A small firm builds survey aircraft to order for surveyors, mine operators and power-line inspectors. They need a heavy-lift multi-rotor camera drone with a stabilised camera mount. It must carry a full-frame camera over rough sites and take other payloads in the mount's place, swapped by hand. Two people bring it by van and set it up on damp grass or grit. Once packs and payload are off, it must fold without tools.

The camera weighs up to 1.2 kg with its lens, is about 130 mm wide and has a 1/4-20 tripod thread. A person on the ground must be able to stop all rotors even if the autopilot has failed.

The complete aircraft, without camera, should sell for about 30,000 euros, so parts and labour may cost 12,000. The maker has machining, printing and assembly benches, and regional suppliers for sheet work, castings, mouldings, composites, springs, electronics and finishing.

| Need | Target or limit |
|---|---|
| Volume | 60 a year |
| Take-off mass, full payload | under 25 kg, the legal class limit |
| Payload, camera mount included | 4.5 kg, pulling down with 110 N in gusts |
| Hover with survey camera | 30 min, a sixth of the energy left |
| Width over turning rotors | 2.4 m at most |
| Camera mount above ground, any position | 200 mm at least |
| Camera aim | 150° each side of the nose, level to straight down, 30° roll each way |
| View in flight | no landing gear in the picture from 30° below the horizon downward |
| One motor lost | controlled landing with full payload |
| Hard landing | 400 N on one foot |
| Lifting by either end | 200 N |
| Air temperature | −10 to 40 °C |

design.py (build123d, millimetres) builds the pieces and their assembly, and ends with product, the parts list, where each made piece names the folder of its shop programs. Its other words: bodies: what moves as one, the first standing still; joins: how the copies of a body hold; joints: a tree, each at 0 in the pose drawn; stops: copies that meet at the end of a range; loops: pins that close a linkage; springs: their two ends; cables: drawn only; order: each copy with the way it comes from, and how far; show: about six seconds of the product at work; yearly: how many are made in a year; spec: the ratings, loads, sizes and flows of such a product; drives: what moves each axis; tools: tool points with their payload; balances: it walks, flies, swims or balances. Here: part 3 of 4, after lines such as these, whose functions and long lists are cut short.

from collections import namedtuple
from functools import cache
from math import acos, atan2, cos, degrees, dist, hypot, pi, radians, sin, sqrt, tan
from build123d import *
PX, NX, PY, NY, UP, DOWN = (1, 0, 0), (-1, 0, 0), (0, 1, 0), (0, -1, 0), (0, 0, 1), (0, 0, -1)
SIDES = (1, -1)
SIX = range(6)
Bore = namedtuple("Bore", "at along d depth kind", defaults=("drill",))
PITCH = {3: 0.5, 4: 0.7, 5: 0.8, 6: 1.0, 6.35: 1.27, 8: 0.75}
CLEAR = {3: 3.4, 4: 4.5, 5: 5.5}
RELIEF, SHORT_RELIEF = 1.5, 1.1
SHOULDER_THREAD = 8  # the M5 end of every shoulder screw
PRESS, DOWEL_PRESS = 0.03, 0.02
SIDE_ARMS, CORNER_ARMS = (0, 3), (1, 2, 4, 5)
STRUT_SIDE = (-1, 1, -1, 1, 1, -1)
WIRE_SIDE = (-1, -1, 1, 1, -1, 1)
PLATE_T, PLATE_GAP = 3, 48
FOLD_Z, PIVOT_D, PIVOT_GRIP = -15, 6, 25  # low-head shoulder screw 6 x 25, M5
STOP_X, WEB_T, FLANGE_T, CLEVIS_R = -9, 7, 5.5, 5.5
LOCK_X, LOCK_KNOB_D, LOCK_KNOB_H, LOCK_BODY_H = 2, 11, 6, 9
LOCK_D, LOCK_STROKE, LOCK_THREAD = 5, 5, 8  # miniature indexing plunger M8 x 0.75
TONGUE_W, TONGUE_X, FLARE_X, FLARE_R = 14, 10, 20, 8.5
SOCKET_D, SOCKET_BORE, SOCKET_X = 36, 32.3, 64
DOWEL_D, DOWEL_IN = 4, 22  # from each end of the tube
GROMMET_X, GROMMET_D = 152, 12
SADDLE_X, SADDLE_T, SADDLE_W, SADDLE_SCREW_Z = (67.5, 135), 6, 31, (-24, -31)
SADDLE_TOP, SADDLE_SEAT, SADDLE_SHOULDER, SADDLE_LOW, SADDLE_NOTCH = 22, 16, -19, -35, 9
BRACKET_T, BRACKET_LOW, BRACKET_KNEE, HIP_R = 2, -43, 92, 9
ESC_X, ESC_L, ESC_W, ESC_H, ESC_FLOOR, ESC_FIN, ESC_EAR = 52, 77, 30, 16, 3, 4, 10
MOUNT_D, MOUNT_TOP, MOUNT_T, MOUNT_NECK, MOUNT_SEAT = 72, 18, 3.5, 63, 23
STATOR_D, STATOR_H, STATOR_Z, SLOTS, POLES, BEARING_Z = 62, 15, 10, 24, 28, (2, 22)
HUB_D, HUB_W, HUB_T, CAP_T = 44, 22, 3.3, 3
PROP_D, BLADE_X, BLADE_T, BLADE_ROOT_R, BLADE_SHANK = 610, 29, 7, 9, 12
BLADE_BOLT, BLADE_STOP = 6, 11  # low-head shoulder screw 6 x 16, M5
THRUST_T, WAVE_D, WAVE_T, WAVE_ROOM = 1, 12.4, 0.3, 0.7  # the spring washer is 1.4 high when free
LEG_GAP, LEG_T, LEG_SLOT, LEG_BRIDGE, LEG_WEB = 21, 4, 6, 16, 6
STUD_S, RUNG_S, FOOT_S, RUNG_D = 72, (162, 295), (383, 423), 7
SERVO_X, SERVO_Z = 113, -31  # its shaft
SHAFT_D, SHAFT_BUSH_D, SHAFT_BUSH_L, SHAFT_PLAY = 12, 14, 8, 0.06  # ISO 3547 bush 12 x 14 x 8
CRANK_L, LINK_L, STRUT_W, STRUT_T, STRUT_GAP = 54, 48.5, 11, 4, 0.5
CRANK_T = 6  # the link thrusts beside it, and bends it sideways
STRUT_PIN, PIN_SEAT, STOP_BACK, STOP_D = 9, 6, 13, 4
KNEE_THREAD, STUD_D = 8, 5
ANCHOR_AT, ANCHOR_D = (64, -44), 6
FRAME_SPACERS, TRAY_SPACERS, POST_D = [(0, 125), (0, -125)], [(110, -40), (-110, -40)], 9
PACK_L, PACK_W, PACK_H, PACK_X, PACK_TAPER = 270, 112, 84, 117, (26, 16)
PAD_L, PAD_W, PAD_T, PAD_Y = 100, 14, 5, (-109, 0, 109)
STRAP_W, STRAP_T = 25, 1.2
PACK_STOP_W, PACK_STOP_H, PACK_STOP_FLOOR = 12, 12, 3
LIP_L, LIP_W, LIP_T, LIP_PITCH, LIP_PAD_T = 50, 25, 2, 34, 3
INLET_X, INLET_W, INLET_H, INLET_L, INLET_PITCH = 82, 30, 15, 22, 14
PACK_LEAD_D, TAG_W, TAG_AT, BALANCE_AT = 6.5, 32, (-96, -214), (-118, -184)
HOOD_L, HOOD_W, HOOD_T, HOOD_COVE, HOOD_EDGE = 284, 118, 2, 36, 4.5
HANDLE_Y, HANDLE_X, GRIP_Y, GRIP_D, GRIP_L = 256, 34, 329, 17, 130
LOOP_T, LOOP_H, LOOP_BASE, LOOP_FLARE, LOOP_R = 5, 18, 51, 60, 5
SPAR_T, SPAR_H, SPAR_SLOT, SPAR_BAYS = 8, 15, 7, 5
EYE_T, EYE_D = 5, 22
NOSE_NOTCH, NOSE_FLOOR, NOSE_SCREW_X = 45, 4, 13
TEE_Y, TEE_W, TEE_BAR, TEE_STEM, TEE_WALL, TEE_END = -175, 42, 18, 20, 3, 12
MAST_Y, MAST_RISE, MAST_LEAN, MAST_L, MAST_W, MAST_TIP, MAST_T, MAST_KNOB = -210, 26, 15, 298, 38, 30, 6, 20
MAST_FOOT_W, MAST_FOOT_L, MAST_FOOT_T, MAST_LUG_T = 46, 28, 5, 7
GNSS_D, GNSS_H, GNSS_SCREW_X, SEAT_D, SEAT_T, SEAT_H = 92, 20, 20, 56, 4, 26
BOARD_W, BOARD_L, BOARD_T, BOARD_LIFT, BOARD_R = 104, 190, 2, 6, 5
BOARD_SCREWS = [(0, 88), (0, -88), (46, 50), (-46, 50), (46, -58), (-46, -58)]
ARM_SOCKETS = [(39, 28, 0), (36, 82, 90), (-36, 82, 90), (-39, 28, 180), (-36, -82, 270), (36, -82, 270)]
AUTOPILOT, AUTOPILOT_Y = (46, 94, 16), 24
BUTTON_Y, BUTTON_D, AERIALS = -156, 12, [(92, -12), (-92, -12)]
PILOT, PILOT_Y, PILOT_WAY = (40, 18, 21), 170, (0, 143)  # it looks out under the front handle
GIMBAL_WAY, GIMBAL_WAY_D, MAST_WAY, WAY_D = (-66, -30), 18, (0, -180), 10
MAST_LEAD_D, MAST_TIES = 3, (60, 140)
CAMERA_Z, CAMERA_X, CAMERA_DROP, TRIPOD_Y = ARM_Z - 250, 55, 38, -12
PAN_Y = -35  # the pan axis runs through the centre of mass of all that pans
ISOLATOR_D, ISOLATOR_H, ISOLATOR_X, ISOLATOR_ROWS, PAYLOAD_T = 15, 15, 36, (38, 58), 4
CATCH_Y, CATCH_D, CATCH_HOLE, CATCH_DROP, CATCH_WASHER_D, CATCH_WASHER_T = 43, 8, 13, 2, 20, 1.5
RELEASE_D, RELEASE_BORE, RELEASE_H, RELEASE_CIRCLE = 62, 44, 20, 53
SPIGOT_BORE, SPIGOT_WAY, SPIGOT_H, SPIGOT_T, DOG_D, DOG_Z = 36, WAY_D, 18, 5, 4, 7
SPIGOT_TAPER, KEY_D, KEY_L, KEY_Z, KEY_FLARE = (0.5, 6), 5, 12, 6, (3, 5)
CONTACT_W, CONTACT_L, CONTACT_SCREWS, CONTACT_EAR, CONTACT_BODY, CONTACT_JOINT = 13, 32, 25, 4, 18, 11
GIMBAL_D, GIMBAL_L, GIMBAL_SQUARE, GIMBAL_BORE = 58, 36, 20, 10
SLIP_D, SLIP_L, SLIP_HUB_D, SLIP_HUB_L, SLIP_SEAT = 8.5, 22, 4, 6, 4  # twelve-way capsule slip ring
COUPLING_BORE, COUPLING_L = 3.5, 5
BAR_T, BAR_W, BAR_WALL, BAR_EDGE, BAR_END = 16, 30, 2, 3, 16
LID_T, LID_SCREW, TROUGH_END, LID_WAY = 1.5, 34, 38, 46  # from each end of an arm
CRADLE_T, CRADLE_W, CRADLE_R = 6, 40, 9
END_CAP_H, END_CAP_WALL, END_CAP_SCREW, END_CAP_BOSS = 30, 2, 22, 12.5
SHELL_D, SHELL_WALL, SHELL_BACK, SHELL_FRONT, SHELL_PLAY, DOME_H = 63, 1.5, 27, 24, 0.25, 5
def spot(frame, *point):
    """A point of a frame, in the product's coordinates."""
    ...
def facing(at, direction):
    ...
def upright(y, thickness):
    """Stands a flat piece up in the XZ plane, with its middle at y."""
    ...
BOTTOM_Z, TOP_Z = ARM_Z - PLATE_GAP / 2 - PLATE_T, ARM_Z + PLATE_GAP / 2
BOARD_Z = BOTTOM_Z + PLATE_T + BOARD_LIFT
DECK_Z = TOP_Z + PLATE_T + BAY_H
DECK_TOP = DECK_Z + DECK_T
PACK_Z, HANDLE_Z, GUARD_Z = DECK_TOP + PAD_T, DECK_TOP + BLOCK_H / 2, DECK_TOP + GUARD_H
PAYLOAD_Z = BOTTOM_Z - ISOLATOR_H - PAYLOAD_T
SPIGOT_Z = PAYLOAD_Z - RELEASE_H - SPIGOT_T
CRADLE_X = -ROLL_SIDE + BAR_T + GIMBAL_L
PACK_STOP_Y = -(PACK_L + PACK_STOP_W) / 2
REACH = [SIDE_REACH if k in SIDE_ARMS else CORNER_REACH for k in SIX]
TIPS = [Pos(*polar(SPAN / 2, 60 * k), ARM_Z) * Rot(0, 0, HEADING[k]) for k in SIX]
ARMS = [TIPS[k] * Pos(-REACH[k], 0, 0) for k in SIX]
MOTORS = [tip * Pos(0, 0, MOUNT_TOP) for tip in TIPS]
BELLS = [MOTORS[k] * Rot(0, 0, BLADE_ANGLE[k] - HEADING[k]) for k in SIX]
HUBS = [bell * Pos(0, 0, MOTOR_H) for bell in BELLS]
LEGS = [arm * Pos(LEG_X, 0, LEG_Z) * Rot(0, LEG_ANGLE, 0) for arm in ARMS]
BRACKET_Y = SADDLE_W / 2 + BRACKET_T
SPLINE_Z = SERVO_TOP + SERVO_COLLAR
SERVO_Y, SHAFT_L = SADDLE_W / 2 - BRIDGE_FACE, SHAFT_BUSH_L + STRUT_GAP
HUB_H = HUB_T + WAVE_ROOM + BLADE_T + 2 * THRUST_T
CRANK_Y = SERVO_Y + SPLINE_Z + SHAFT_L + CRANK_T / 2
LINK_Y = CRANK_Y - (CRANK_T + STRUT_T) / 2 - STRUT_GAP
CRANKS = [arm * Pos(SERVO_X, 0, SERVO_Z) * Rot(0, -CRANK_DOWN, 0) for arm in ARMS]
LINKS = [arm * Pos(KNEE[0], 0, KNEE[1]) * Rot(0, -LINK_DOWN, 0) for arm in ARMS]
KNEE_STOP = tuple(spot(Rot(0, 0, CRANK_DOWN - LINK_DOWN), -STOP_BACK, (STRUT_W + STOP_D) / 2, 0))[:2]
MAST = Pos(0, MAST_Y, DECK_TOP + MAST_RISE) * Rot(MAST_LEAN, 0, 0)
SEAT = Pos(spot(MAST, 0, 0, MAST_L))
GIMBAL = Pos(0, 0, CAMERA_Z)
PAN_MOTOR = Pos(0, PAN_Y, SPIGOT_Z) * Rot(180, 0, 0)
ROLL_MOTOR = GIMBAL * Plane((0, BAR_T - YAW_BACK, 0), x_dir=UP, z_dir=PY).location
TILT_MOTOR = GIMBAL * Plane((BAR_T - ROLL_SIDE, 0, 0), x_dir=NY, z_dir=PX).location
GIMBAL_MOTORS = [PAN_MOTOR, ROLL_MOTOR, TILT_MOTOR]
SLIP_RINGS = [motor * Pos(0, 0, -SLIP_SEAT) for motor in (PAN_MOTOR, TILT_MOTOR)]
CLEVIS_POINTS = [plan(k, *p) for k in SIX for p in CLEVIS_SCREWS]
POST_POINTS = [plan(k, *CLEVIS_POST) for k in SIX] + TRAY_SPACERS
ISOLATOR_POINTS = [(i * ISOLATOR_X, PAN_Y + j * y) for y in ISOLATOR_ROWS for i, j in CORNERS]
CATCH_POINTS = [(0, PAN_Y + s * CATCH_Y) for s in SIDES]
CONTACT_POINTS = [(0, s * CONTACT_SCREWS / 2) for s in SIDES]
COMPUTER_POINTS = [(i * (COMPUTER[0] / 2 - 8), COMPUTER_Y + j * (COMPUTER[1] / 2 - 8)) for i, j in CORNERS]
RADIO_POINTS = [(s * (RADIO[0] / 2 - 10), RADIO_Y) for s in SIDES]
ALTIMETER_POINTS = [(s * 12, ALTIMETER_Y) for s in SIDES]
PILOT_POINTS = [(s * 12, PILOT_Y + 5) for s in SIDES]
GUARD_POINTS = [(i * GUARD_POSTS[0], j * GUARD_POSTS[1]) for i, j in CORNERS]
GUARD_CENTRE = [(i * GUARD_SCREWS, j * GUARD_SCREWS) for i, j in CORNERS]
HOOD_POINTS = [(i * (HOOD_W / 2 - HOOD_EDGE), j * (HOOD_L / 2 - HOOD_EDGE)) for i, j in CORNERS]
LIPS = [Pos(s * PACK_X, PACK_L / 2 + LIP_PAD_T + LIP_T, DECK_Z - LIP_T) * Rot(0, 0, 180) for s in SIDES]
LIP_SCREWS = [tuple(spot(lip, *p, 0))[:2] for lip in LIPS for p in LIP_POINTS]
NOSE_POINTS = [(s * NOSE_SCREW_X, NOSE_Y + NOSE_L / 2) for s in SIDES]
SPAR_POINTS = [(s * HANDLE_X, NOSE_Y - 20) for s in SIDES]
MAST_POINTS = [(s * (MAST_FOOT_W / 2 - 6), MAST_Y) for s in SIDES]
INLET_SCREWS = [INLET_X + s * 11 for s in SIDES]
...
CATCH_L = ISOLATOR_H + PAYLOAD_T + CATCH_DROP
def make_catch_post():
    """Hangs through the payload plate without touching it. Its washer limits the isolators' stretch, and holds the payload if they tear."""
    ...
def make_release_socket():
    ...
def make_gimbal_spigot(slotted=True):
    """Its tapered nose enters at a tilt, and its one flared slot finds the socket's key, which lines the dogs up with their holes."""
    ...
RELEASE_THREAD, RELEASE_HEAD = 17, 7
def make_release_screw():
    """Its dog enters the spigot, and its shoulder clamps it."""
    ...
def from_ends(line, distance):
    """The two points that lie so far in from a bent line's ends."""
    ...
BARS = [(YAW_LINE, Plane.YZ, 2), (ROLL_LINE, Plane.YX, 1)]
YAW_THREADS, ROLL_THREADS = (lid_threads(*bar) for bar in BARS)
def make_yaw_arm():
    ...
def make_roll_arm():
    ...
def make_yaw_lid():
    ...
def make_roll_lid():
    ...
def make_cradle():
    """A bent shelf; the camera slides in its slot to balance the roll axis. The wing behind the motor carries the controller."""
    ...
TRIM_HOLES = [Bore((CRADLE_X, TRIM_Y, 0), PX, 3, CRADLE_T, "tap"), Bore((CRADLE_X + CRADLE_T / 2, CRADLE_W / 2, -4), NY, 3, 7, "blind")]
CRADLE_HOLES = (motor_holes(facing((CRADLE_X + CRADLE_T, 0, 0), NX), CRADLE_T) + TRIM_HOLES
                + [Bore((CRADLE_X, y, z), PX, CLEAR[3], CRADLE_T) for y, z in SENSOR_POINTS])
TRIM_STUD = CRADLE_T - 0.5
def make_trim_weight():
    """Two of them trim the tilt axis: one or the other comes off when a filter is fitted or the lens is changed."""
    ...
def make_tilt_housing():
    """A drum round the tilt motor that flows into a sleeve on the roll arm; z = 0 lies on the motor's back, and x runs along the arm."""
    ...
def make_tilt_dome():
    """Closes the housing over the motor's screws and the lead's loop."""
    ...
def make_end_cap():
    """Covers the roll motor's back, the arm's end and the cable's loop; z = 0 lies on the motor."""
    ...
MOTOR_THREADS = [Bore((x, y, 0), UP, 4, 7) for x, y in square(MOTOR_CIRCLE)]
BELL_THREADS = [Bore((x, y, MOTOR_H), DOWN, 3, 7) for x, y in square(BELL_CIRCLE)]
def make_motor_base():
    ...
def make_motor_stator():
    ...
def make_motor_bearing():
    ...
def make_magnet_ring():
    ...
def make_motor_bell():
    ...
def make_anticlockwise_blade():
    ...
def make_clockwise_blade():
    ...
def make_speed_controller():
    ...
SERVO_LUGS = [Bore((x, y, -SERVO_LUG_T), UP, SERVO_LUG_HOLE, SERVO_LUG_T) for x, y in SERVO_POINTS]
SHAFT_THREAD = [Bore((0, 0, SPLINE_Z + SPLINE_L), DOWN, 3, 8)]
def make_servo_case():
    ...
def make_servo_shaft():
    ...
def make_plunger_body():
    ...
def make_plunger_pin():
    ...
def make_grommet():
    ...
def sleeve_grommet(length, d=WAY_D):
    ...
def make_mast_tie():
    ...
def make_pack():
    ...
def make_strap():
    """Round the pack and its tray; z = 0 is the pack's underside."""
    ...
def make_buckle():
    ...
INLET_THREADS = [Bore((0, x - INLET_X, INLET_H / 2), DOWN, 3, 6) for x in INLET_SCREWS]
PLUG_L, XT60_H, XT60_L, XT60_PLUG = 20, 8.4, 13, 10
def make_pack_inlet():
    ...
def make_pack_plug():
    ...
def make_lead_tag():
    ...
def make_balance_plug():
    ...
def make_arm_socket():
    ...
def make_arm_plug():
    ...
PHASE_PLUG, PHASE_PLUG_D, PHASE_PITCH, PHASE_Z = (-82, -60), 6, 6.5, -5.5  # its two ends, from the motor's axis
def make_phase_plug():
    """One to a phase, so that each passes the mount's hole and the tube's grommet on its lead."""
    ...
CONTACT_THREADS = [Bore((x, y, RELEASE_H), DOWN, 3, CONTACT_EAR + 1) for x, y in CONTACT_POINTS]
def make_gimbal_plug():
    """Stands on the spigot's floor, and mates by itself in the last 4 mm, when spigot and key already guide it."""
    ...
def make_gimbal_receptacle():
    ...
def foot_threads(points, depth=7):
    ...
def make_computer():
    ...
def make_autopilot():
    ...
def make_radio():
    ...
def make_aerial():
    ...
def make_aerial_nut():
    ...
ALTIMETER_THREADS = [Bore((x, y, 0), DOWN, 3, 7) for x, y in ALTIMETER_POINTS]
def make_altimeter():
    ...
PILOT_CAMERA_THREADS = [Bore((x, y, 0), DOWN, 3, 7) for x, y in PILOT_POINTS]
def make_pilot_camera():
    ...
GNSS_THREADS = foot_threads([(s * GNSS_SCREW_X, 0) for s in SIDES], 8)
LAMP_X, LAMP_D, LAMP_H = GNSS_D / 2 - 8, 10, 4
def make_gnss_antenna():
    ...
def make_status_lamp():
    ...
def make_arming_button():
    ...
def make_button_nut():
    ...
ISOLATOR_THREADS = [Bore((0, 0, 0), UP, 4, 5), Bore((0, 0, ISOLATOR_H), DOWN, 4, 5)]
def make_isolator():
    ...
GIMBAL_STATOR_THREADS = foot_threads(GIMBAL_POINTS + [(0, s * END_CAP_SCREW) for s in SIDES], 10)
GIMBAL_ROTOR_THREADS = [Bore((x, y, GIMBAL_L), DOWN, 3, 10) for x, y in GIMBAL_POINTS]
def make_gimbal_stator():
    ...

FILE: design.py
def make_gimbal_rotor():
    r, bore = GIMBAL_D / 2, GIMBAL_BORE / 2
    with BuildPart() as rotor:
        turned([(bore, 1), (8.5, 1), (8.5, 3.95), (7.47, 3.95), (7.47, 24.05), (10, 24.05), (10, 25), (r - 3.5, 25), (r - 3.5, 12.6), (r, 12.6),
                (r, GIMBAL_L - 2), (r - 2, GIMBAL_L), (bore, GIMBAL_L)])
        drill(GIMBAL_ROTOR_THREADS)
    return rotor.part


def make_slip_ring_case():
    """Without power, pan and tilt turn all round, so each has a slip ring in its hollow shaft. The grommet behind the motor grips the case."""
    with BuildPart() as case:
        stepped([(SLIP_D, SLIP_L)])
        rod(SLIP_HUB_D + 0.06, SLIP_L - 2, SLIP_L, mode=Mode.SUBTRACT)
        rod(SLIP_HUB_D + 2.06, 2, SLIP_L - 2, mode=Mode.SUBTRACT)
    return case.part


def make_slip_ring_rotor():
    with BuildPart() as rotor:
        stepped([(SLIP_HUB_D + 2, SLIP_L - 4.1), (SLIP_HUB_D, SLIP_HUB_L + 2.05)], 2.05)
    return rotor.part


def make_slip_ring_coupling():
    """The hollow shaft turns the slip ring's rotor through this soft sleeve."""
    with BuildPart() as sleeve:
        stepped([(GIMBAL_BORE + 0.2, COUPLING_L)], SLIP_L + SLIP_HUB_L - COUPLING_L)
        rod(COUPLING_BORE, SLIP_L, SLIP_L + SLIP_HUB_L, mode=Mode.SUBTRACT)
    return sleeve.part


SENSOR_Y, SENSOR_H = sum(y for y, _ in SENSOR_POINTS) / 2, 14


def make_gimbal_controller():
    with BuildPart() as box:
        slab(48, 34, 0, SENSOR_H, (SENSOR_Y, 0), 3)
        drill(foot_threads(SENSOR_POINTS))
    return box.part


TRIPOD_THREAD = [Bore((0, TRIPOD_Y, -CAMERA_DROP), UP, 6.35, 7)]  # 1/4-20 UNC
LENS_Y = 92


def make_camera():
    with BuildPart() as camera:
        slab(128, 56, -CAMERA_DROP, 38, (0, -30), 8)
        slab(30, 30, -CAMERA_DROP, 30, (52, 0), 10)
        prism([(-24, 37), (24, 37), (15, 54), (-15, 54)], 6, 54, plane=Plane.XZ)
        rod(18, 38, 45, (42, -32, 0))
        for d, start, end in ((62, -3, 12), (68, 12, 40), (71, 40, 68), (68, 68, LENS_Y)):
            rod(d, start, end, along=PY)
        cone(62, 44, 0, 7, (0, LENS_Y, 0), NY, Mode.SUBTRACT)
        drill(TRIPOD_THREAD)
    return camera.part


# ---- Fasteners. Every screw, stud and leg knob that ends in metal without a lock nut is set with medium thread locker
WASHER_T = 0.8
BUTTON_HEADS = {3: (5.7, 1.65, 2), 4: (7.6, 2.2, 2.5), 5: (9.5, 2.75, 3), 6.35: (11.1, 3.4, 4)}
CAP_HEADS = {3: (5.5, 3, 2.5), 4: (7, 4, 3), 5: (8.5, 5, 4)}
LOCK_NUTS = {3: (5.5, 2.4, 4), 4: (7, 3.2, 5), 5: (8, 4.7, 6.2)}


@cache
def button_screw(d, length):
    head, high, key = BUTTON_HEADS[d]
    with BuildPart() as screw:
        turned([(0, -length), (d / 2, -length), (d / 2, 0), (head / 2, 0), (0.45 * head, 0.4 * high), (0.23 * head, high), (0, high)])
        hexagon(key, 0.3 * high, high, Mode.SUBTRACT)
    return screw.part


@cache
def cap_screw(d, length):
    head, high, key = CAP_HEADS[d]
    with BuildPart() as screw:
        stepped([(d, length), (head, high)], -length)
        hexagon(key, 0.45 * high, high, Mode.SUBTRACT)
    return screw.part


@cache
def lock_nut(d):
    across, high, overall = LOCK_NUTS[d]
    with BuildPart() as nut:
        hexagon(across, 0, high)
        cone(0.94 * across, 0.8 * across, high, overall)
        rod(d, 0, overall, mode=Mode.SUBTRACT)
    return nut.part


@cache
def dowel(d, length):
    with BuildPart() as pin:
        stepped([(d, length)], edge=d / 10)
    return pin.part


def make_cap_ring():
    with BuildPart() as seal:
        Torus((RING_BORE + RING_CORD) / 2, RING_CORD / 2)
    return seal.part


def make_washer():
    return ring(9, 4.3, WASHER_T)

def make_wave_washer():
    r, bow = WAVE_D / 2, WAVE_ROOM + 0.2 - WAVE_T
    with BuildPart() as washer:
        with BuildSketch(Plane.XZ):
            with BuildLine():
                for z in (0, WAVE_T):
                    ThreePointArc((-r - 0.1, z), (0, z + bow), (r + 0.1, z))
                for s in SIDES:
                    Line((s * (r + 0.1), 0), (s * (r + 0.1), WAVE_T))
            make_face()
        extrude(amount=WAVE_D, both=True)
        add(ring(WAVE_D, BLADE_BOLT + 0.7, THRUST_T), mode=Mode.INTERSECT)
    return washer.part


def make_release_nut():
    with BuildPart() as nut:
        stepped([(12, 1), (24, 4)])
        rod(6, 0, 5, mode=Mode.SUBTRACT)
    return nut.part


def shoulder_screw(grip):
    with BuildPart() as bolt:
        stepped([(5, SHOULDER_THREAD), (PIVOT_D - 0.02, grip), (10, 1.5)], -grip - SHOULDER_THREAD)
        hexagon(3, -0.5, 1.5, Mode.SUBTRACT)
    return bolt.part


HIP_GRIP, BLADE_GRIP = 2 * BRACKET_Y, HUB_H + CAP_T


def heads(frame, bores, above=0):
    """Where screws stand that go into these holes through so much other material."""
    return [frame * facing(Vector(b.at) - Vector(b.along) * above, -Vector(b.along)) for b in bores]


def level(points, z, direction=UP):
    return [facing((x, y, z), direction) for x, y in points]


def sideways(x, y, z, side):
    """On that side of an arm, with z pointing away from it and x along it."""
    return Plane((x, side * y, z), x_dir=PX, z_dir=(0, side, 0)).location


def copies(piece, places):
    return [place * piece for place in places]


SERVOS = [ARMS[k] * sideways(SERVO_X, SERVO_Y, SERVO_Z, STRUT_SIDE[k]) for k in SIX]
SERVO_SHAFTS = [CRANKS[k] * sideways(0, SERVO_Y, 0, STRUT_SIDE[k]) for k in SIX]
CRANK_HUBS = [CRANKS[k] * sideways(0, CRANK_Y - CRANK_T / 2, 0, STRUT_SIDE[k]) for k in SIX]
SPRINGS = [arm * facing(SPRING_POSTS[0] + SPRING_WAY * ANCHOR_D / 2, SPRING_WAY) for arm in ARMS]
PLUNGERS = [arm * Pos(LOCK_X, 0, PLATE_GAP / 2) for arm in ARMS]
STUDS = [LEGS[k] * sideways(STUD_S, LEG_GAP / 2 + LEG_T, 0, STRUT_SIDE[k]) for k in SIX]
SOCKETS = [Pos(x, y, BOARD_Z + BOARD_T + XT60_H / 2) * Rot(0, 0, angle) for x, y, angle in ARM_SOCKETS]
INLETS = [Pos(s * INLET_X, PACK_STOP_Y, DECK_Z - INLET_H / 2) * Rot(0, 0, -90) for s in SIDES]
PACKS = [Pos(s * PACK_X, 0, PACK_Z) for s in SIDES]
HANDLES = [Rot(0, 0, angle) * Pos(0, HANDLE_Y, HANDLE_Z) for angle in (0, 180)]
BLADE_SEATS = [hub * Rot(0, 0, angle) * Pos(BLADE_X, 0, HUB_T) for hub in HUBS for angle in (0, 180)]
BLADES = [[seat * Pos(0, 0, WAVE_ROOM + THRUST_T + BLADE_T / 2) for seat in BLADE_SEATS[2 * k:2 * k + 2]] for k in SIX]
ON_DECK, RELEASE = Pos(0, 0, DECK_TOP), Pos(0, PAN_Y, PAYLOAD_Z - RELEASE_H)
TAG, BALANCE = Pos(*TAG_AT, DECK_Z + 4) * Rot(0, 0, -55), Pos(*BALANCE_AT, PACK_Z + 12) * Rot(0, 0, -50)
LIDS = [GIMBAL * plane.offset(BAR_W / 2).location for _, plane, _ in BARS]
PLATE_WAYS = (heads(GIMBAL, [b for b in CRADLE_HOLES if b.d == GIMBAL_BORE])
              + level([PILOT_WAY], TOP_Z + PLATE_T) + level([MAST_WAY], DECK_TOP) + level([(0, PAN_Y)], SPIGOT_Z + SPIGOT_T)
              + [lid * Pos(p.X, p.Y, LID_T) for lid, (line, _, ends) in zip(LIDS, BARS) for p in from_ends(line, LID_WAY)[:ends]])
CAPPED = [ROLL_MOTOR, TILT_MOTOR]
RUNGS = (STUD_S, *RUNG_S, *FOOT_S)
PHASES = (-1, 0, 1)

if __name__ == "__main__":
    assembly = Compound(children=[
        Pos(0, 0, BOTTOM_Z) * make_bottom_plate(),  # Bottom plate-1
        Pos(0, 0, TOP_Z) * make_top_plate(),  # Top plate-1
        Pos(0, 0, DECK_Z) * make_deck(),  # Deck-1
        *copies(make_clevis(), ARMS),  # Clevis
        *copies(make_frame_spacer(), level(FRAME_SPACERS + TRAY_SPACERS, BOTTOM_Z + PLATE_T)),  # Frame spacer
        *copies(button_screw(4, 10), level(CLEVIS_POINTS + POST_POINTS + FRAME_SPACERS, BOTTOM_Z, DOWN)),  # Frame screw
        *copies(button_screw(4, 10), level(CLEVIS_POINTS + FRAME_SPACERS, TOP_Z + PLATE_T)),  # Frame screw
        *copies(make_deck_post(), level(POST_POINTS, TOP_Z + PLATE_T)),  # Deck post
        *copies(button_screw(4, 12), level(POST_POINTS, DECK_TOP) + level(GUARD_POINTS, DECK_Z, DOWN)),  # Deck screw
        Pos(0, 0, BOARD_Z) * make_power_board(),  # Power board-1
        *copies(make_board_sleeve(), level(BOARD_SCREWS, BOTTOM_Z + PLATE_T)),  # Board sleeve
        *copies(button_screw(3, 16), level(BOARD_SCREWS, BOARD_Z + BOARD_T)),  # Board screw
        *copies(lock_nut(3), level(BOARD_SCREWS, BOTTOM_Z, DOWN)),  # Board nut
        *copies(make_arm_socket(), SOCKETS),  # Arm socket
        *copies(make_arm_plug(), SOCKETS),  # Arm plug
        Pos(0, 0, TOP_Z + PLATE_T) * make_computer(),  # Computer-1
        *copies(button_screw(3, 8), level(COMPUTER_POINTS, TOP_Z, DOWN)),  # Computer screw
        Pos(0, 0, BOTTOM_Z) * make_altimeter(),  # Altimeter-1
        *copies(button_screw(3, 8), level(ALTIMETER_POINTS, BOTTOM_Z + PLATE_T)),  # Altimeter screw
        *copies(make_aerial(), level(AERIALS, BOTTOM_Z)),  # Aerial
        *copies(make_aerial_nut(), level(AERIALS, BOTTOM_Z + PLATE_T)),  # Aerial nut
        Pos(0, AUTOPILOT_Y, DECK_TOP) * make_autopilot_pad(),  # Autopilot pad-1
        Pos(0, AUTOPILOT_Y, DECK_TOP + PAD_T) * make_autopilot(),  # Autopilot-1
        ON_DECK * make_radio(),  # Radio-1
        *copies(button_screw(3, 10), level(RADIO_POINTS, DECK_Z, DOWN)),  # Radio screw
        Pos(0, BUTTON_Y, DECK_TOP) * make_arming_button(),  # Arming button-1
        facing((0, BUTTON_Y, DECK_Z), DOWN) * make_button_nut(),  # Button nut-1
        ON_DECK * make_hood(),  # Hood-1
        *copies(button_screw(3, 12), level(HOOD_POINTS, DECK_TOP + HOOD_T)),  # Hood screw
        *copies(lock_nut(3), level(HOOD_POINTS, DECK_Z, DOWN)),  # Hood nut
        *copies(make_guard_post(), level(GUARD_POINTS, DECK_TOP)),  # Guard post
        Pos(0, 0, GUARD_Z) * make_guard_plate(),  # Guard plate-1
        *copies(button_screw(4, 10), level(GUARD_POINTS, GUARD_Z + PLATE_T)),  # Guard screw
        *copies(button_screw(3, 8), level(GUARD_CENTRE, GUARD_Z + PLATE_T)),  # Accessory screw
        *copies(lock_nut(3), level(GUARD_CENTRE, GUARD_Z, DOWN)),  # Accessory nut
        *copies(make_pack_pad(), [Pos(s * PACK_X, y, DECK_TOP) for s in SIDES for y in PAD_Y]),  # Pack pad
        *copies(make_pack_lip(), LIPS),  # Pack lip
        *copies(make_lip_pad(), [lip * upright(LIP_T + LIP_PAD_T / 2, LIP_PAD_T) for lip in LIPS]),  # Lip pad
        *copies(button_screw(3, 12), level(LIP_SCREWS, DECK_TOP)),  # Lip screw
        *copies(lock_nut(3), level(LIP_SCREWS, DECK_Z - LIP_T, DOWN)),  # Lip nut
        *copies(make_pack(), PACKS),  # Battery pack
        *copies(make_strap(), PACKS),  # Strap
        *copies(make_buckle(), [pack * Pos(12 - PACK_W / 2, 0, PACK_H + STRAP_T) for pack in PACKS]),  # Buckle
        *copies(make_pack_stop(), [Pos(s * PACK_X, PACK_STOP_Y, DECK_TOP) for s in SIDES]),  # Pack stop
        *copies(make_pack_inlet(), INLETS),  # Pack inlet
        *copies(make_pack_plug(), INLETS),  # Pack plug
        TAG * make_lead_tag(),  # Lead tag-1
        BALANCE * make_balance_plug(),  # Balance plug-1
        *copies(cap_screw(3, 12), level([(s * x, PACK_STOP_Y) for x in STOP_SCREWS + INLET_SCREWS for s in SIDES], DECK_TOP + PACK_STOP_FLOOR)),  # Stop screw
        *copies(lock_nut(3), level([(s * x, PACK_STOP_Y) for x in STOP_SCREWS for s in SIDES], DECK_Z, DOWN)),  # Stop nut
        ON_DECK * make_nose_block(),  # Nose block-1
        *copies(make_spar(), [Pos(s * HANDLE_X - SPAR_T / 2, 0, DECK_Z) * Plane.YZ.location for s in SIDES]),  # Spar
        *copies(button_screw(4, 12), level(SPAR_POINTS, DECK_TOP) + [facing((s * HANDLE_X, HANDLE_Y, HANDLE_Z - EYE_DROP), PY) for s in SIDES]),  # Spar screw
        *copies(make_handle_eye(), [Pos(s * HANDLE_X, 0, HANDLE_Z) * upright(HANDLE_Y - EYE_T / 2, EYE_T) for s in SIDES]),  # Handle eye
        *copies(button_screw(4, 16), level(NOSE_POINTS, DECK_TOP + NOSE_FLOOR)),  # Nose screw
        *copies(lock_nut(4), level(NOSE_POINTS, DECK_Z, DOWN)),  # Nose nut
        Pos(0, 0, TOP_Z) * make_pilot_camera(),  # Pilot camera-1
        *copies(button_screw(3, 8), level(PILOT_POINTS, TOP_Z + PLATE_T)),  # Pilot camera screw
        facing((-HANDLE_X, SPAR_NOSE, HANDLE_Z), NY) * make_handle_tube(),  # White handle tube-1
        facing((HANDLE_X, SPAR_NOSE, HANDLE_Z), NY) * make_handle_tube(),  # Black handle tube-1
        *copies(make_tail_bracket(), [Pos(s * HANDLE_X, 0, DECK_TOP) for s in SIDES]),  # Tail bracket
        *copies(button_screw(4, 16), level(TAIL_POINTS[:4], DECK_TOP + TEE_WALL) + level(MAST_POINTS, DECK_TOP + MAST_FOOT_T)),  # Tail screw
        *copies(lock_nut(4), level(MAST_POINTS, DECK_Z, DOWN)),  # Tail nut
        *copies(make_handle_loop(), HANDLES),  # Handle loop
        *copies(cap_screw(5, 110), [HANDLES[0] * facing((s * HANDLE_X, LOOP_T, 0), PY) for s in SIDES]),  # Handle bolt
        *copies(button_screw(5, 16), [HANDLES[1] * facing((s * HANDLE_X, LOOP_T, 0), PY) for s in SIDES]),  # Handle screw
        *copies(make_handle_grip(), [Plane((-GRIP_L / 2, s * GRIP_Y, HANDLE_Z), x_dir=UP, z_dir=PX).location for s in SIDES]),  # Handle grip
        *copies(button_screw(5, 16), [facing((i * (GRIP_L / 2 + LOOP_T), j * GRIP_Y, HANDLE_Z), (i, 0, 0)) for i in SIDES for j in SIDES]),  # Grip screw
        ON_DECK * make_mast_foot(),  # Mast foot-1
        MAST * Plane((MAST_T / 2, 0, 0), x_dir=UP, z_dir=NX).location * make_mast(),  # Mast-1
        MAST * facing((-MAST_T / 2, 0, 0), PX) * dowel(DOWEL_D, 12),  # Mast dowel-1
        MAST * facing((MAST_T / 2 + MAST_LUG_T, 0, MAST_KNOB), PX) * button_screw(4, 20),  # Mast screw-1
        *copies(make_mast_tie(), [MAST * Pos(0, 0, s) for s in MAST_TIES]),  # Mast tie
        SEAT * make_antenna_seat(),  # Antenna seat-1
        *copies(button_screw(3, 20), heads(SEAT, SEAT_HOLES)),  # Seat screw
        *copies(lock_nut(3), [MAST * facing((-SEAT_W / 2, 0, s), NX) for s in SEAT_SCREWS]),  # Seat nut
        SEAT * Pos(0, 0, SEAT_T) * make_gnss_antenna(),  # GNSS antenna-1
        *copies(make_status_lamp(), [SEAT * Pos(s * LAMP_X, 0, SEAT_T + GNSS_H - LAMP_H) for s in SIDES]),  # Status lamp
        *copies(button_screw(3, 10), heads(SEAT, GNSS_THREADS)),  # Antenna screw
        *copies(make_plunger_body(), PLUNGERS),  # Plunger body
        *copies(make_plunger_pin(), PLUNGERS),  # Plunger pin
        *copies(shoulder_screw(PIVOT_GRIP), [ARMS[k] * sideways(0, PIVOT_GRIP / 2, FOLD_Z, WIRE_SIDE[k]) for k in SIX]),  # Pivot bolt
        *copies(shoulder_screw(HIP_GRIP), [LEGS[k] * sideways(0, BRACKET_Y, 0, -STRUT_SIDE[k]) for k in SIX]),  # Hip bolt
        *copies(lock_nut(5), [LEGS[k] * sideways(0, BRACKET_Y, 0, STRUT_SIDE[k]) for k in SIX]),  # Hip nut
        *copies(lock_nut(5), [ARMS[k] * sideways(0, PIVOT_GRIP / 2, FOLD_Z, -WIRE_SIDE[k]) for k in SIX]),  # Pivot nut
        *copies(make_arm_root(), ARMS),  # Arm root
        *copies(make_fold_bush(), [arm * facing((0, s * TONGUE_W / 2, FOLD_Z), (0, -s, 0)) for arm in ARMS for s in SIDES]),  # Fold bush
        *copies(make_fold_bush(), [leg * facing((0, s * (LEG_GAP / 2 + LEG_T), 0), (0, -s, 0)) for leg in LEGS for s in SIDES]),  # Hip bush
        *copies(make_side_tube(), [ARMS[k] for k in SIDE_ARMS]),  # Side tube
        *copies(make_corner_tube(), [ARMS[k] for k in CORNER_ARMS]),  # Corner tube
        *copies(dowel(DOWEL_D, SOCKET_D), [ARMS[k] * facing((x, SOCKET_D / 2, 0), NY) for k in SIX for x in tube_dowels(REACH[k])]),  # Tube dowel
        *copies(make_grommet(), [arm * Pos(GROMMET_X, 0, 0) for arm in ARMS]),  # Grommet
        *copies(make_saddle(), [arm * Plane.YZ.offset(x - SADDLE_T / 2).location for arm in ARMS for x in SADDLE_X]),  # Saddle
        *copies(make_bracket_plate(), [ARMS[k] * upright(STRUT_SIDE[k] * (SADDLE_W + BRACKET_T) / 2, BRACKET_T) for k in SIX]),  # Bracket plate
        *copies(make_far_bracket_plate(), [ARMS[k] * upright(-STRUT_SIDE[k] * (SADDLE_W + BRACKET_T) / 2, BRACKET_T) for k in SIX]),  # Far bracket plate
        *copies(make_bracket_spacer(), [arm * facing(SPRING_POSTS[0] + (0, SADDLE_W / 2, 0), NY) for arm in ARMS]),  # Bracket spacer
        *copies(button_screw(3, 8), [ARMS[k] * sideways(x, BRACKET_Y, z, s * STRUT_SIDE[k]) for k in SIX for s in SIDES for x, z in [*SADDLE_POINTS, ANCHOR_AT]]),  # Bracket screw
        *copies(make_speed_controller(), [arm * Pos(0, 0, SADDLE_TOP) for arm in ARMS]),  # Speed controller
        *copies(cap_screw(3, 8), [arm * Pos(x, 0, SADDLE_TOP + ESC_FLOOR) for arm in ARMS for x in SADDLE_X]),  # Controller screw
        *copies(make_arm_cover(), ARMS),  # Arm cover
        *copies(button_screw(3, 6), [place for arm in ARMS for place in heads(arm, COVER_HOLES)]),  # Cover screw
        *copies(make_motor_mount(), TIPS),  # Motor mount
        *copies(make_housing_cap(), [tip * Pos(0, 0, -SOCKET_D / 2) for tip in TIPS]),  # Housing cap
        *copies(make_cap_ring(), [tip * Pos(0, 0, (HOUSING_CAP_L - SOCKET_D) / 2) for tip in TIPS]),  # Cap ring
        *copies(make_phase_plug(), [tip * Pos(0, phase * PHASE_PITCH, PHASE_Z) for tip in TIPS for phase in PHASES]),  # Phase plug
        *copies(cap_screw(4, 10), [place for motor in MOTORS for place in heads(motor, MOTOR_THREADS, MOUNT_T)]),  # Motor screw
        *copies(make_motor_base(), MOTORS),  # Motor base
        *copies(make_motor_stator(), MOTORS),  # Motor stator
        *copies(make_motor_bearing(), [motor * Pos(0, 0, z) for motor in MOTORS for z in BEARING_Z]),  # Motor bearing
        *copies(make_motor_bell(), BELLS),  # Motor bell
        *copies(make_magnet_ring(), BELLS),  # Magnet ring
        *copies(make_blade_hub(), HUBS),  # Blade hub
        *copies(make_anticlockwise_blade(), [place for pair in BLADES[0::2] for place in pair]),  # Anticlockwise blade
        *copies(make_clockwise_blade(), [place for pair in BLADES[1::2] for place in pair]),  # Clockwise blade
        *copies(make_hub_cap(), [hub * Pos(0, 0, HUB_H) for hub in HUBS]),  # Hub cap
        *copies(button_screw(3, 20), [place for bell in BELLS for place in heads(bell, BELL_THREADS, BLADE_GRIP)]),  # Hub screw
        *copies(shoulder_screw(BLADE_GRIP), [seat * facing((0, 0, -HUB_T), DOWN) for seat in BLADE_SEATS]),  # Blade bolt
        *copies(lock_nut(5), [seat * Pos(0, 0, BLADE_GRIP - HUB_T) for seat in BLADE_SEATS]),  # Blade nut
        *copies(make_wave_washer(), BLADE_SEATS),  # Wave washer
        *copies(make_thrust_washer(), [seat * Pos(0, 0, WAVE_ROOM + z) for seat in BLADE_SEATS for z in (0, THRUST_T + BLADE_T)]),  # Thrust washer
        *copies(make_servo_case(), SERVOS),  # Servo case
        *copies(make_horn_bearing(), SERVOS),  # Horn bearing
        *copies(button_screw(3, 8), [servo * Pos(x, y, BRACKET_Y - SERVO_Y) for servo in SERVOS for x, y in BRIDGE_POINTS]),  # Bearing screw
        *copies(ring(SHAFT_BUSH_D + PRESS, SHAFT_D + PRESS, SHAFT_BUSH_L), [servo * Pos(0, 0, SPLINE_Z) for servo in SERVOS]),  # Crank bush
        *copies(button_screw(3, 8), [place for servo in SERVOS for place in heads(servo, SERVO_LUGS)]),  # Servo screw
        *copies(make_servo_shaft(), SERVO_SHAFTS),  # Servo shaft
        *copies(make_crank(), CRANK_HUBS),  # Crank
        *copies(ring(9, 3.2, WASHER_T), [hub * Pos(0, 0, CRANK_T) for hub in CRANK_HUBS]),  # Crank washer
        *copies(button_screw(3, 16), [hub * Pos(0, 0, CRANK_T + WASHER_T) for hub in CRANK_HUBS]),  # Crank screw
        *copies(make_knee_spring(), SPRINGS),  # Knee spring
        *copies(make_knee_pin(), [CRANKS[k] * sideways(CRANK_L, CRANK_T / 2 - CRANK_Y, 0, -STRUT_SIDE[k]) for k in SIX]),  # Knee pin
        *copies(make_link(), [LINKS[k] * upright(STRUT_SIDE[k] * LINK_Y, STRUT_T) for k in SIX]),  # Link
        *copies(dowel(STOP_D, 2 * STRUT_T), [LINKS[k] * sideways(KNEE_STOP[0], LINK_Y - STRUT_T / 2, KNEE_STOP[1], STRUT_SIDE[k]) for k in SIX]),  # Knee stop
        *copies(make_leg_side(), [LEGS[k] * upright(s * STRUT_SIDE[k] * (LEG_GAP + LEG_T) / 2, LEG_T) for k in SIX for s in SIDES]),  # Leg side
        *copies(make_leg_hub(), [leg * facing((0, LEG_GAP / 2, 0), NY) for leg in LEGS]),  # Leg hub
        *copies(make_stud_rung(), [leg * facing((STUD_S, LEG_GAP / 2, 0), NY) for leg in LEGS]),  # Stud rung
        *copies(make_leg_rung(), [leg * facing((s, LEG_GAP / 2, 0), NY) for leg in LEGS for s in RUNGS[1:]]),  # Leg rung
        *copies(button_screw(4, 10), [LEGS[k] * sideways(x, LEG_GAP / 2 + LEG_T, 0, s * STRUT_SIDE[k]) for k in SIX for s in SIDES for x in RUNGS[1:]]),  # Leg screw
        *copies(button_screw(STUD_D, 10), [LEGS[k] * sideways(STUD_S, LEG_GAP / 2 + LEG_T, 0, -STRUT_SIDE[k]) for k in SIX]),  # Stud screw
        *copies(make_link_stud(), STUDS),  # Link stud
        *copies(make_knob(), [hub * Pos(CRANK_L, 0, CRANK_T) for hub in CRANK_HUBS] + [MAST * facing((-MAST_T / 2, 0, MAST_KNOB), NX)]),  # Knob
        *copies(make_foot(), LEGS),  # Foot
        *copies(make_isolator(), level(ISOLATOR_POINTS, BOTTOM_Z - ISOLATOR_H)),  # Isolator
        *copies(make_washer(), level(ISOLATOR_POINTS, BOTTOM_Z + PLATE_T)),  # Isolator washer
        *copies(button_screw(4, 8), level(ISOLATOR_POINTS, BOTTOM_Z + PLATE_T + WASHER_T) + level(ISOLATOR_POINTS, PAYLOAD_Z, DOWN)),  # Isolator screw
        Pos(0, 0, PAYLOAD_Z) * make_payload_plate(),  # Payload plate-1
        *copies(make_catch_post(), level(CATCH_POINTS, BOTTOM_Z, DOWN)),  # Catch post
        *copies(ring(CATCH_WASHER_D, 4.3, CATCH_WASHER_T), level(CATCH_POINTS, BOTTOM_Z - CATCH_L, DOWN)),  # Catch washer
        *copies(button_screw(4, 8), level(CATCH_POINTS, BOTTOM_Z + PLATE_T) + level(CATCH_POINTS, BOTTOM_Z - CATCH_L - CATCH_WASHER_T, DOWN)),  # Catch screw
        Pos(*GIMBAL_WAY, BOTTOM_Z + PLATE_T) * sleeve_grommet(4, GIMBAL_WAY_D),  # Frame grommet-1
        RELEASE * make_release_socket(),  # Release socket-1
        RELEASE * facing((0, -RELEASE_D / 2, KEY_Z), PY) * dowel(KEY_D, KEY_L),  # Socket key-1
        RELEASE * make_gimbal_receptacle(),  # Gimbal receptacle-1
        RELEASE * make_gimbal_plug(),  # Gimbal plug-1
        *copies(button_screw(3, 8), [RELEASE * Pos(x, y, z) for z in (RELEASE_H + PAYLOAD_T, CONTACT_EAR) for x, y in CONTACT_POINTS]),  # Connector screw
        *copies(button_screw(3, 12), heads(RELEASE, RELEASE_HOLES[:4], PAYLOAD_T)),  # Socket screw
        *copies(make_release_screw(), [RELEASE * facing((s * (RELEASE_BORE / 2 - 0.04), 0, DOG_Z), (s, 0, 0)) for s in SIDES]),  # Release screw
        *copies(make_release_nut(), heads(RELEASE, RELEASE_HOLES[4:6])),  # Release nut
        Pos(0, PAN_Y, SPIGOT_Z) * make_gimbal_spigot(),  # Gimbal spigot-1
        *copies(make_gimbal_stator(), GIMBAL_MOTORS),  # Gimbal stator
        *copies(make_gimbal_rotor(), GIMBAL_MOTORS),  # Gimbal rotor

        *copies(make_slip_ring_case(), SLIP_RINGS),  # Slip ring case
        *copies(make_slip_ring_rotor(), SLIP_RINGS),  # Slip ring rotor
        *copies(make_slip_ring_coupling(), SLIP_RINGS),  # Slip ring coupling
        *copies(cap_screw(3, 12), heads(PAN_MOTOR, GIMBAL_STATOR_THREADS[:4], SPIGOT_T) + heads(TILT_MOTOR, GIMBAL_ROTOR_THREADS, CRADLE_T)),  # Gimbal screw
        *copies(cap_screw(3, 25), heads(GIMBAL, [b for b in YAW_HOLES + ROLL_HOLES if b.d == CLEAR[3]])),  # Gimbal bolt
        GIMBAL * make_yaw_arm(),  # Yaw arm-1
        GIMBAL * make_roll_arm(),  # Roll arm-1
        LIDS[0] * make_yaw_lid(),  # Yaw lid-1
        LIDS[1] * make_roll_lid(),  # Roll lid-1
        *copies(button_screw(3, 8), heads(GIMBAL, YAW_THREADS + ROLL_THREADS, LID_T)),  # Lid screw
        *copies(sleeve_grommet(BAR_T - 0.2), heads(GIMBAL, [b for b in YAW_HOLES + ROLL_HOLES if b.d == GIMBAL_BORE])),  # Gimbal grommet
        *copies(sleeve_grommet(5), PLATE_WAYS),  # Plate grommet
        ROLL_MOTOR * make_end_cap(),  # End cap-1
        TILT_MOTOR * make_tilt_housing(),  # Tilt housing-1
        TILT_MOTOR * Pos(0, 0, -SHELL_BACK) * make_tilt_dome(),  # Tilt dome-1
        *copies(button_screw(3, 35), [place for motor in CAPPED for place in heads(motor, GIMBAL_STATOR_THREADS[4:], END_CAP_H)]),  # End cap screw
        GIMBAL * make_cradle(),  # Cradle-1
        *copies(make_trim_weight(), heads(GIMBAL, TRIM_HOLES)),  # Trim weight
        GIMBAL * Plane.YZ.offset(CRADLE_X + CRADLE_T).location * make_gimbal_controller(),  # Gimbal controller-1
        *copies(button_screw(3, 12), heads(GIMBAL, CRADLE_HOLES[-2:])),  # Cradle screw
        GIMBAL * Pos(CAMERA_X, 0, 0) * make_camera(),  # Camera-1
        *copies(button_screw(6.35, 11.1), heads(GIMBAL * Pos(CAMERA_X, 0, 0), TRIPOD_THREAD, CRADLE_T)),  # Tripod screw
    ])


# ---- What each piece is
def made(name, material, finish, folder=None):
    return {name: {"folder": folder or name.lower().replace(" ", "_"), "material": material, "finish": finish}}


def unit(name, sold_as, material, finish, grams, tapped=(), **more):
    threads = [{"male": False, "d": b.d, "pitch": PITCH[b.d], "from": b.at, "to": Vector(b.at) + Vector(b.along) * b.depth} for b in tapped]
    return {name: {"bought": sold_as, "material": material, "finish": finish, "grams": grams, "threads": threads, **more}}


def standard(size, *names):
    return {name: {"bought": size, "material": "stainless steel 304", "finish": "stainless steel"} for name in names}


def thread(male, d, pitch, start, end):
    return [{"male": male, "d": d, "pitch": pitch, "from": [0, 0, start], "to": [0, 0, end]}]


ALU, HARD_ALU, SHEET_ALU = "aluminium 6061-T6", "aluminium 7075-T6", "aluminium 5052-H32"
LAMINATE, STAINLESS, ACETAL = "phenolic laminate", "stainless steel 303", "acetal (POM)"
HARD_STAINLESS = "stainless steel 17-4PH H1025"  # soft bar would yield in the strut's pins on a hard landing
CARBON, PLASTIC = "#1b1b1f plastic", "#222226 plastic"
BLACK, TEAL, RED = (f"{colour} anodised aluminium" for colour in ("#18181b", "#0f7fa0", "#d0202c"))
MOTOR = "brushless outrunner motor 6215, 130 rpm/V, 44.4 V, 1300 W"
SERVO = "waterproof low-profile servo with steel spur gears, 7.4 V, 3.5 N m, 180 degrees, 25-tooth spline"
PLUNGER = "miniature spring-loaded indexing plunger M8x0.75, pin 5, with knurled brass head"
GIMBAL_MOTOR = "hollow-shaft gimbal motor 44.4 V 24 W, with encoder and CAN driver"
SLIP_RING = "capsule slip ring 8.5 x 22, twelve ways, 60 V 1.5 A each, for 100 Mbit Ethernet"
GNSS = "RTK GNSS antenna with compass and status lamps, CAN, 5 V 1 W"
STRAP = "hook-and-loop battery strap 25 mm with buckle"

PIECES = {
    **made("Bottom plate", LAMINATE, CARBON), **made("Top plate", LAMINATE, CARBON), **made("Deck", LAMINATE, CARBON),
    **made("Guard plate", LAMINATE, CARBON), **made("Payload plate", LAMINATE, CARBON), **made("Mast", LAMINATE, CARBON),
    **made("Hood", "ASA", "#0b45c8 plastic"), **made("Power board", "FR4", "green plastic"),
    **made("Clevis", ALU, TEAL), **made("Motor mount", ALU, TEAL), **made("Nose block", ALU, TEAL),
    **made("Tail bracket", ALU, TEAL), **made("Mast foot", ALU, TEAL), **made("Spar", ALU, BLACK),
    **made("Arm root", ALU, BLACK), **made("Saddle", ALU, BLACK), **made("Blade hub", HARD_ALU, "aluminium"),
    **made("Yaw arm", ALU, BLACK), **made("Roll arm", ALU, BLACK),
    **made("Side tube", HARD_ALU, BLACK), **made("Corner tube", HARD_ALU, BLACK),
    **made("White handle tube", ALU, "white paint", "handle_tube"), **made("Black handle tube", ALU, "black paint", "handle_tube"),
    **made("Bracket plate", HARD_ALU, BLACK), **made("Leg side", HARD_ALU, BLACK), **made("Crank", HARD_ALU, BLACK),
    **made("Link", HARD_ALU, BLACK), **made("Hub cap", HARD_ALU, "aluminium"),
    **made("Handle loop", SHEET_ALU, BLACK), **made("Cradle", SHEET_ALU, BLACK),
    **made("Frame spacer", ALU, BLACK), **made("Deck post", HARD_ALU, BLACK), **made("Guard post", ALU, BLACK),
    **made("Leg rung", ALU, BLACK), **made("Knob", ALU, RED), **made("Release socket", ALU, TEAL),
    **made("Gimbal spigot", ALU, BLACK), **made("Release screw", STAINLESS, "stainless steel"),
    **made("Knee pin", HARD_STAINLESS, "stainless steel"), **made("Link stud", HARD_STAINLESS, "stainless steel"),
    **made("Fold bush", "phosphor bronze", "bronze"), **made("Handle grip", ACETAL, PLASTIC), **made("Leg hub", ALU, BLACK),
    **made("Hip bush", "phosphor bronze", "bronze", "fold_bush"), **made("Bracket spacer", ALU, BLACK), **made("Far bracket plate", HARD_ALU, BLACK),
    **made("Stud rung", HARD_ALU, BLACK), **made("Knee spring", "stainless steel 304", "stainless steel"), **made("Thrust washer", ACETAL, "white plastic"),
    **made("Catch post", ALU, BLACK), **made("Pack lip", ALU, BLACK), **made("Handle eye", ALU, BLACK),
    **made("Lip pad", "rubber EPDM", "black rubber"), **made("Yaw lid", ALU, BLACK), **made("Roll lid", ALU, BLACK),
    **made("Horn bearing", ALU, BLACK), **made("Housing cap", ACETAL, PLASTIC), **made("Board sleeve", ACETAL, "white plastic"),
    **made("Foot", HARD_ALU, BLACK), **made("End cap", "ASA", PLASTIC), **made("Antenna seat", "ASA", PLASTIC), **made("Pack stop", "ASA", PLASTIC),
    **made("Arm cover", "ASA", PLASTIC), **made("Tilt housing", "ASA", CARBON), **made("Tilt dome", "ASA", CARBON),
    **made("Trim weight", STAINLESS, "blackened steel"), **made("Pack pad", "rubber EPDM", "black rubber"), **made("Autopilot pad", "foam", "dark grey plastic"),
    **unit("Motor base", MOTOR, "aluminium", BLACK, 50, MOTOR_THREADS),
    **unit("Motor stator", MOTOR, "copper", "copper", 165),
    **unit("Motor bearing", MOTOR, "steel", "steel", 4),
    **unit("Motor bell", MOTOR, "aluminium", "aluminium", 47, BELL_THREADS),
    **unit("Magnet ring", MOTOR, "steel", "black paint", 80),
    **unit("Anticlockwise blade", "carbon propeller blade 24 x 8 inch, CCW", "carbon fibre", CARBON, 28),
    **unit("Clockwise blade", "carbon propeller blade 24 x 8 inch, CW", "carbon fibre", CARBON, 28),
    **unit("Speed controller", "brushless speed controller 12S 60 A with current limit and telemetry, finned case", "aluminium", BLACK, 80),
    **unit("Servo case", SERVO, "aluminium", BLACK, 56),
    **unit("Servo shaft", SERVO, "steel", "steel", 5, SHAFT_THREAD),
    **unit("Plunger body", PLUNGER, "stainless steel", "blackened steel", 4, threads=thread(True, LOCK_THREAD, PITCH[LOCK_THREAD], 0, -FLANGE_T)),
    **unit("Plunger pin", PLUNGER, "stainless steel", "brass", 8),
    **unit("Grommet", "rubber grommet for a 12 mm hole", "rubber EPDM", "black rubber", 1),
    **unit("Gimbal grommet", "rubber sleeve grommet for a 10 mm hole, 16 long", "rubber EPDM", "black rubber", 0.7),
    **unit("Plate grommet", "rubber sleeve grommet for a 10 mm hole, 5 long", "rubber EPDM", "black rubber", 0.3),
    **unit("Frame grommet", "rubber sleeve grommet for an 18 mm hole, 4 long", "rubber EPDM", "black rubber", 0.5),
    **unit("Crank washer", "wide washer DIN 9021 3.2 x 9 x 0.8", "stainless steel", "stainless steel", 0.35),
    **unit("Crank bush", "steel-backed PTFE plain bush ISO 3547 12 x 14 x 8", "steel", "steel", 2.3),
    **unit("Mast tie", "cable tie 2.5 mm, weatherproof", "PA6", PLASTIC, 0.4),
    **unit("Battery pack", "semi-solid lithium-ion battery 6S 22.2 V 30 Ah 10 C in a padded case, with protection board and thermistor", "plastic", "#7fa6d4 plastic", 2500),
    **unit("Strap", STRAP, "fabric", "#26282e plastic", 14),
    **unit("Buckle", STRAP, "stainless steel", "stainless steel", 4),
    **unit("Pack inlet", "anti-spark panel socket, two poles, 180 A, with two brass M3 inserts", "PA6", PLASTIC, 20, INLET_THREADS),
    **unit("Pack plug", "anti-spark cable plug, two poles, 180 A", "PA6", "#d0202c plastic", 20),
    **unit("Lead tag", "cable marker tag 32 x 32 with its tie", "PA6", "white plastic", 1.2),
    **unit("Balance plug", "JST-XH balance plug, 7 poles, with grip", "PA6", "white plastic", 2),
    **unit("Arm socket", "XT60PW-F board socket 60 A", "PA6", "yellow plastic", 4),
    **unit("Arm plug", "XT60 cable plug 60 A", "PA6", "yellow plastic", 4),
    **unit("Phase plug", "4 mm bullet plug and socket 50 A, mated, in their sleeve", "brass", PLASTIC, 2.6),
    **unit("Gimbal plug", "blind-mate panel plug, ten poles, 60 V 3 A", "PA6", PLASTIC, 6),
    **unit("Gimbal receptacle", "blind-mate panel socket with floating contacts, ten poles, 60 V 3 A, with two brass M3 inserts", "PA6", PLASTIC, 6, CONTACT_THREADS),
    **unit("Computer", "mission computer 44.4 V 15 W, with its own converter, finned case", "aluminium", BLACK, 220, foot_threads(COMPUTER_POINTS)),
    **unit("Autopilot", "flight controller with three damped inertial units and barometer, 5 V 3 W", "plastic", "#e0701c plastic", 75),
    **unit("Radio", "control and video radio 2.4 GHz, 5 V 5 W", "aluminium", "aluminium", 65, foot_threads(RADIO_POINTS)),
    **unit("Aerial", "stub aerial 2.4 GHz on an SMA bulkhead", "plastic", PLASTIC, 10, threads=thread(True, 6.35, 0.706, 0, 8)),
    **unit("Aerial nut", "SMA nut 1/4-36", "brass", "brass", 0.5, threads=thread(False, 6.35, 0.706, 0, 2.5)),
    **unit("Altimeter", "laser altimeter 40 m, 5 V 0.7 W", "plastic", PLASTIC, 20, ALTIMETER_THREADS),
    **unit("Pilot camera", "pilot's view camera 5 V 1 W", "aluminium", BLACK, 25, PILOT_CAMERA_THREADS),
    **unit("GNSS antenna", GNSS, "plastic", "#131618 plastic", 80, GNSS_THREADS),
    **unit("Status lamp", GNSS, "PC", "#45f07a plastic", 1),
    **unit("Isolator", "waisted vibration mount 15 x 15, silicone rubber 30 Shore A, 14 N/mm, with two steel M4 inserts", "silicone", "black rubber", 7, ISOLATOR_THREADS),
    **unit("Gimbal stator", GIMBAL_MOTOR, "aluminium", BLACK, 140, GIMBAL_STATOR_THREADS),
    **unit("Gimbal rotor", GIMBAL_MOTOR, "aluminium", BLACK, 90, GIMBAL_ROTOR_THREADS),
    **unit("Slip ring case", SLIP_RING, "plastic", PLASTIC, 2),
    **unit("Slip ring rotor", SLIP_RING, "brass", "brass", 2),
    **unit("Slip ring coupling", "rubber sleeve for a 10 mm bore, 3.5 inside, 5 long", "rubber EPDM", "black rubber", 0.4),
    **unit("Gimbal controller", "gimbal controller with inertial unit and camera supply, 44.4 V 2 W", "aluminium", BLACK, 30, foot_threads(SENSOR_POINTS)),
    **unit("Camera", "61-megapixel survey camera with 35 mm lens, 7 W", "magnesium", "black paint", 1150, TRIPOD_THREAD),
    **unit("Pivot bolt", "low-head shoulder screw 6 x 25, M5", "stainless steel", "stainless steel", 7.6, threads=thread(True, 5, PITCH[5], -PIVOT_GRIP, -PIVOT_GRIP - SHOULDER_THREAD)),
    **unit("Hip bolt", "low-head shoulder screw 6 x 35, M5", "stainless steel", "stainless steel", 9.8, threads=thread(True, 5, PITCH[5], -HIP_GRIP, -HIP_GRIP - SHOULDER_THREAD)),
    **unit("Blade bolt", "low-head shoulder screw 6 x 16, M5", "stainless steel", "stainless steel", 5.6, threads=thread(True, 5, PITCH[5], -BLADE_GRIP, -BLADE_GRIP - SHOULDER_THREAD)),
    **unit("Wave washer", "curved spring washer 6.7 x 12.4 x 0.3, free height 1.4, 33 N at 0.7", "stainless steel 304", "stainless steel", 0.2, flexible=True),
    **unit("Tripod screw", "button head screw 1/4-20 x 7/16", "stainless steel", "stainless steel", 4, threads=thread(True, 6.35, PITCH[6.35], 0, -11.1)),
    **unit("Catch washer", "penny washer 4.3 x 20 x 1.5", "stainless steel", "stainless steel", 3.5),
    **unit("Release nut", "flat knurled lock nut M6, 24 x 5", "aluminium", BLACK, 5, threads=thread(False, 6, PITCH[6], 0, 5)),
    **unit("Arming button", "sealed latching push switch M12x0.75, 36 V 2 A", "aluminium", BLACK, 5, threads=thread(True, BUTTON_D, 0.75, 0, -10)),
    **unit("Button nut", "panel nut M12x0.75", "brass", "nickel", 1.2, threads=thread(False, BUTTON_D, 0.75, 0, 2.5)),
    **standard("ISO7380 M3x8", "Computer screw", "Altimeter screw", "Accessory screw", "Bracket screw", "Servo screw"),
    **standard("ISO7380 M3x8", "Pilot camera screw", "Connector screw", "Lid screw", "Bearing screw"), **standard("ISO7380 M3x6", "Cover screw"),
    **standard("ISO7380 M3x10", "Radio screw", "Antenna screw"),
    **standard("ISO7380 M3x12", "Socket screw", "Cradle screw", "Hood screw", "Lip screw"),
    **standard("ISO7380 M3x16", "Board screw", "Crank screw"), **standard("ISO7380 M3x20", "Seat screw", "Hub screw"),
    **standard("ISO7380 M4x8", "Isolator screw", "Catch screw"), **standard("ISO7380 M5x10", "Stud screw"),
    **standard("ISO7380 M4x10", "Frame screw", "Guard screw", "Leg screw"), **standard("ISO7380 M4x12", "Deck screw", "Spar screw"),
    **standard("ISO7380 M4x16", "Tail screw", "Nose screw"), **standard("ISO7380 M4x20", "Mast screw"),
    **standard("ISO7380 M5x16", "Handle screw", "Grip screw"), **standard("ISO4762 M5x110", "Handle bolt"),
    **standard("ISO4762 M3x8", "Controller screw"), **standard("ISO4762 M3x12", "Stop screw", "Gimbal screw"),
    **standard("ISO7380 M3x35", "End cap screw"),
    **standard("ISO4762 M3x25", "Gimbal bolt"), **standard("ISO4762 M4x10", "Motor screw"),
    **standard("ISO7089 M4", "Isolator washer"),
    "Cap ring": {"bought": "ORING 37x1.5", "material": "rubber EPDM", "finish": "black rubber"},
    **standard("ISO10511 M3", "Board nut", "Accessory nut", "Stop nut", "Seat nut", "Hood nut", "Lip nut"),
    **standard("ISO10511 M4", "Tail nut", "Nose nut"), **standard("ISO7040 M5", "Pivot nut", "Hip nut", "Blade nut"),
    **standard("ISO2338 4x36", "Tube dowel"), **standard("ISO2338 4x12", "Mast dowel"), **standard("ISO2338 4x8", "Knee stop"),
    **standard("ISO2338 5x12", "Socket key"),
}

# Threads where two made pieces screw together
MALE_THREADS = {
    "Deck post": [(4, -POST_STUD, -RELIEF)],
    "Knee pin": [(4, -KNEE_THREAD - CRANK_T, -CRANK_T)],
    "Link stud": [(STUD_D, -STUD_THREAD - LEG_T, -LEG_T)],
    "Trim weight": [(3, -TRIM_STUD, -SHORT_RELIEF)],
    "Release screw": [(6, 0, RELEASE_THREAD)],
}
TAPPED = {"Clevis": CLEVIS_HOLES, "Frame spacer": SPACER_HOLES, "Deck post": POST_HOLES,
          "Stud rung": STUD_RUNG_HOLES, "Cradle": TRIM_HOLES, "Knob": KNOB_HOLES, "Release socket": RELEASE_HOLES}
for piece in {*MALE_THREADS, *TAPPED}:
    female = unit(piece, *[None] * 4, [b for b in TAPPED.get(piece, []) if b.kind in ("tap", "blind")])[piece]["threads"]
    PIECES[piece]["threads"] = female + [t for d, a, b in MALE_THREADS.get(piece, []) for t in thread(True, d, PITCH[d], a, b)]


# ---- Names of copies
def run(name, count, first=1):
    return [f"{name}-{first + i}" for i in range(count)]


def of(k, *names, each=1):
    """The copies that belong to arm k."""
    return [copy for name in names for copy in run(name, each, k * each + 1)]


def tube(k):
    return f"Side tube-{SIDE_ARMS.index(k) + 1}" if k in SIDE_ARMS else f"Corner tube-{CORNER_ARMS.index(k) + 1}"


def blades(k):
    return of(k // 2, "Clockwise blade" if k % 2 else "Anticlockwise blade", each=2)


# ---- Bodies, joints and drives
BODIES = {
    "frame": [],
    "yaw arm": ["Gimbal rotor-1", "Yaw arm-1", "Gimbal stator-2", "End cap-1", *run("End cap screw", 2), *run("Gimbal bolt", 8),
                *run("Gimbal grommet", 2), "Yaw lid-1", *run("Lid screw", 2), *run("Plate grommet", 2, 5), *of(0, "Slip ring rotor", "Slip ring coupling")],
    "roll arm": ["Gimbal rotor-2", "Roll arm-1", "Gimbal stator-3", "Tilt housing-1", "Tilt dome-1", *run("End cap screw", 2, 3), *run("Gimbal bolt", 8, 9),
                 *run("Gimbal grommet", 2, 3), "Roll lid-1", "Lid screw-3", "Plate grommet-7", "Slip ring case-2"],
    "camera": ["Gimbal rotor-3", "Cradle-1", "Camera-1", "Gimbal controller-1", "Tripod screw-1", *run("Gimbal screw", 4, 5),
               *run("Cradle screw", 2), *run("Trim weight", 2), "Plate grommet-1", *of(1, "Slip ring rotor", "Slip ring coupling")],
}
JOINTS = [
    {"name": "pan", "type": "hinge", "on": "frame", "moves": "yaw arm", "at": spot(PAN_MOTOR, 0, 0, GIMBAL_L / 2), "axis": UP, "range": [-170, 170]},
    {"name": "roll", "type": "hinge", "on": "yaw arm", "moves": "roll arm", "at": spot(ROLL_MOTOR, 0, 0, GIMBAL_L / 2), "axis": PY, "range": [-40, 40]},
    {"name": "tilt", "type": "hinge", "on": "roll arm", "moves": "camera", "at": spot(TILT_MOTOR, 0, 0, GIMBAL_L / 2), "axis": PX, "range": [-90, 30]},
]
DRIVES = [{"joint": joint["name"], "by": of(i, "Gimbal stator", "Gimbal rotor"), "rated": 0.6, "peak": 1.2, "speed": 180} for i, joint in enumerate(JOINTS)]
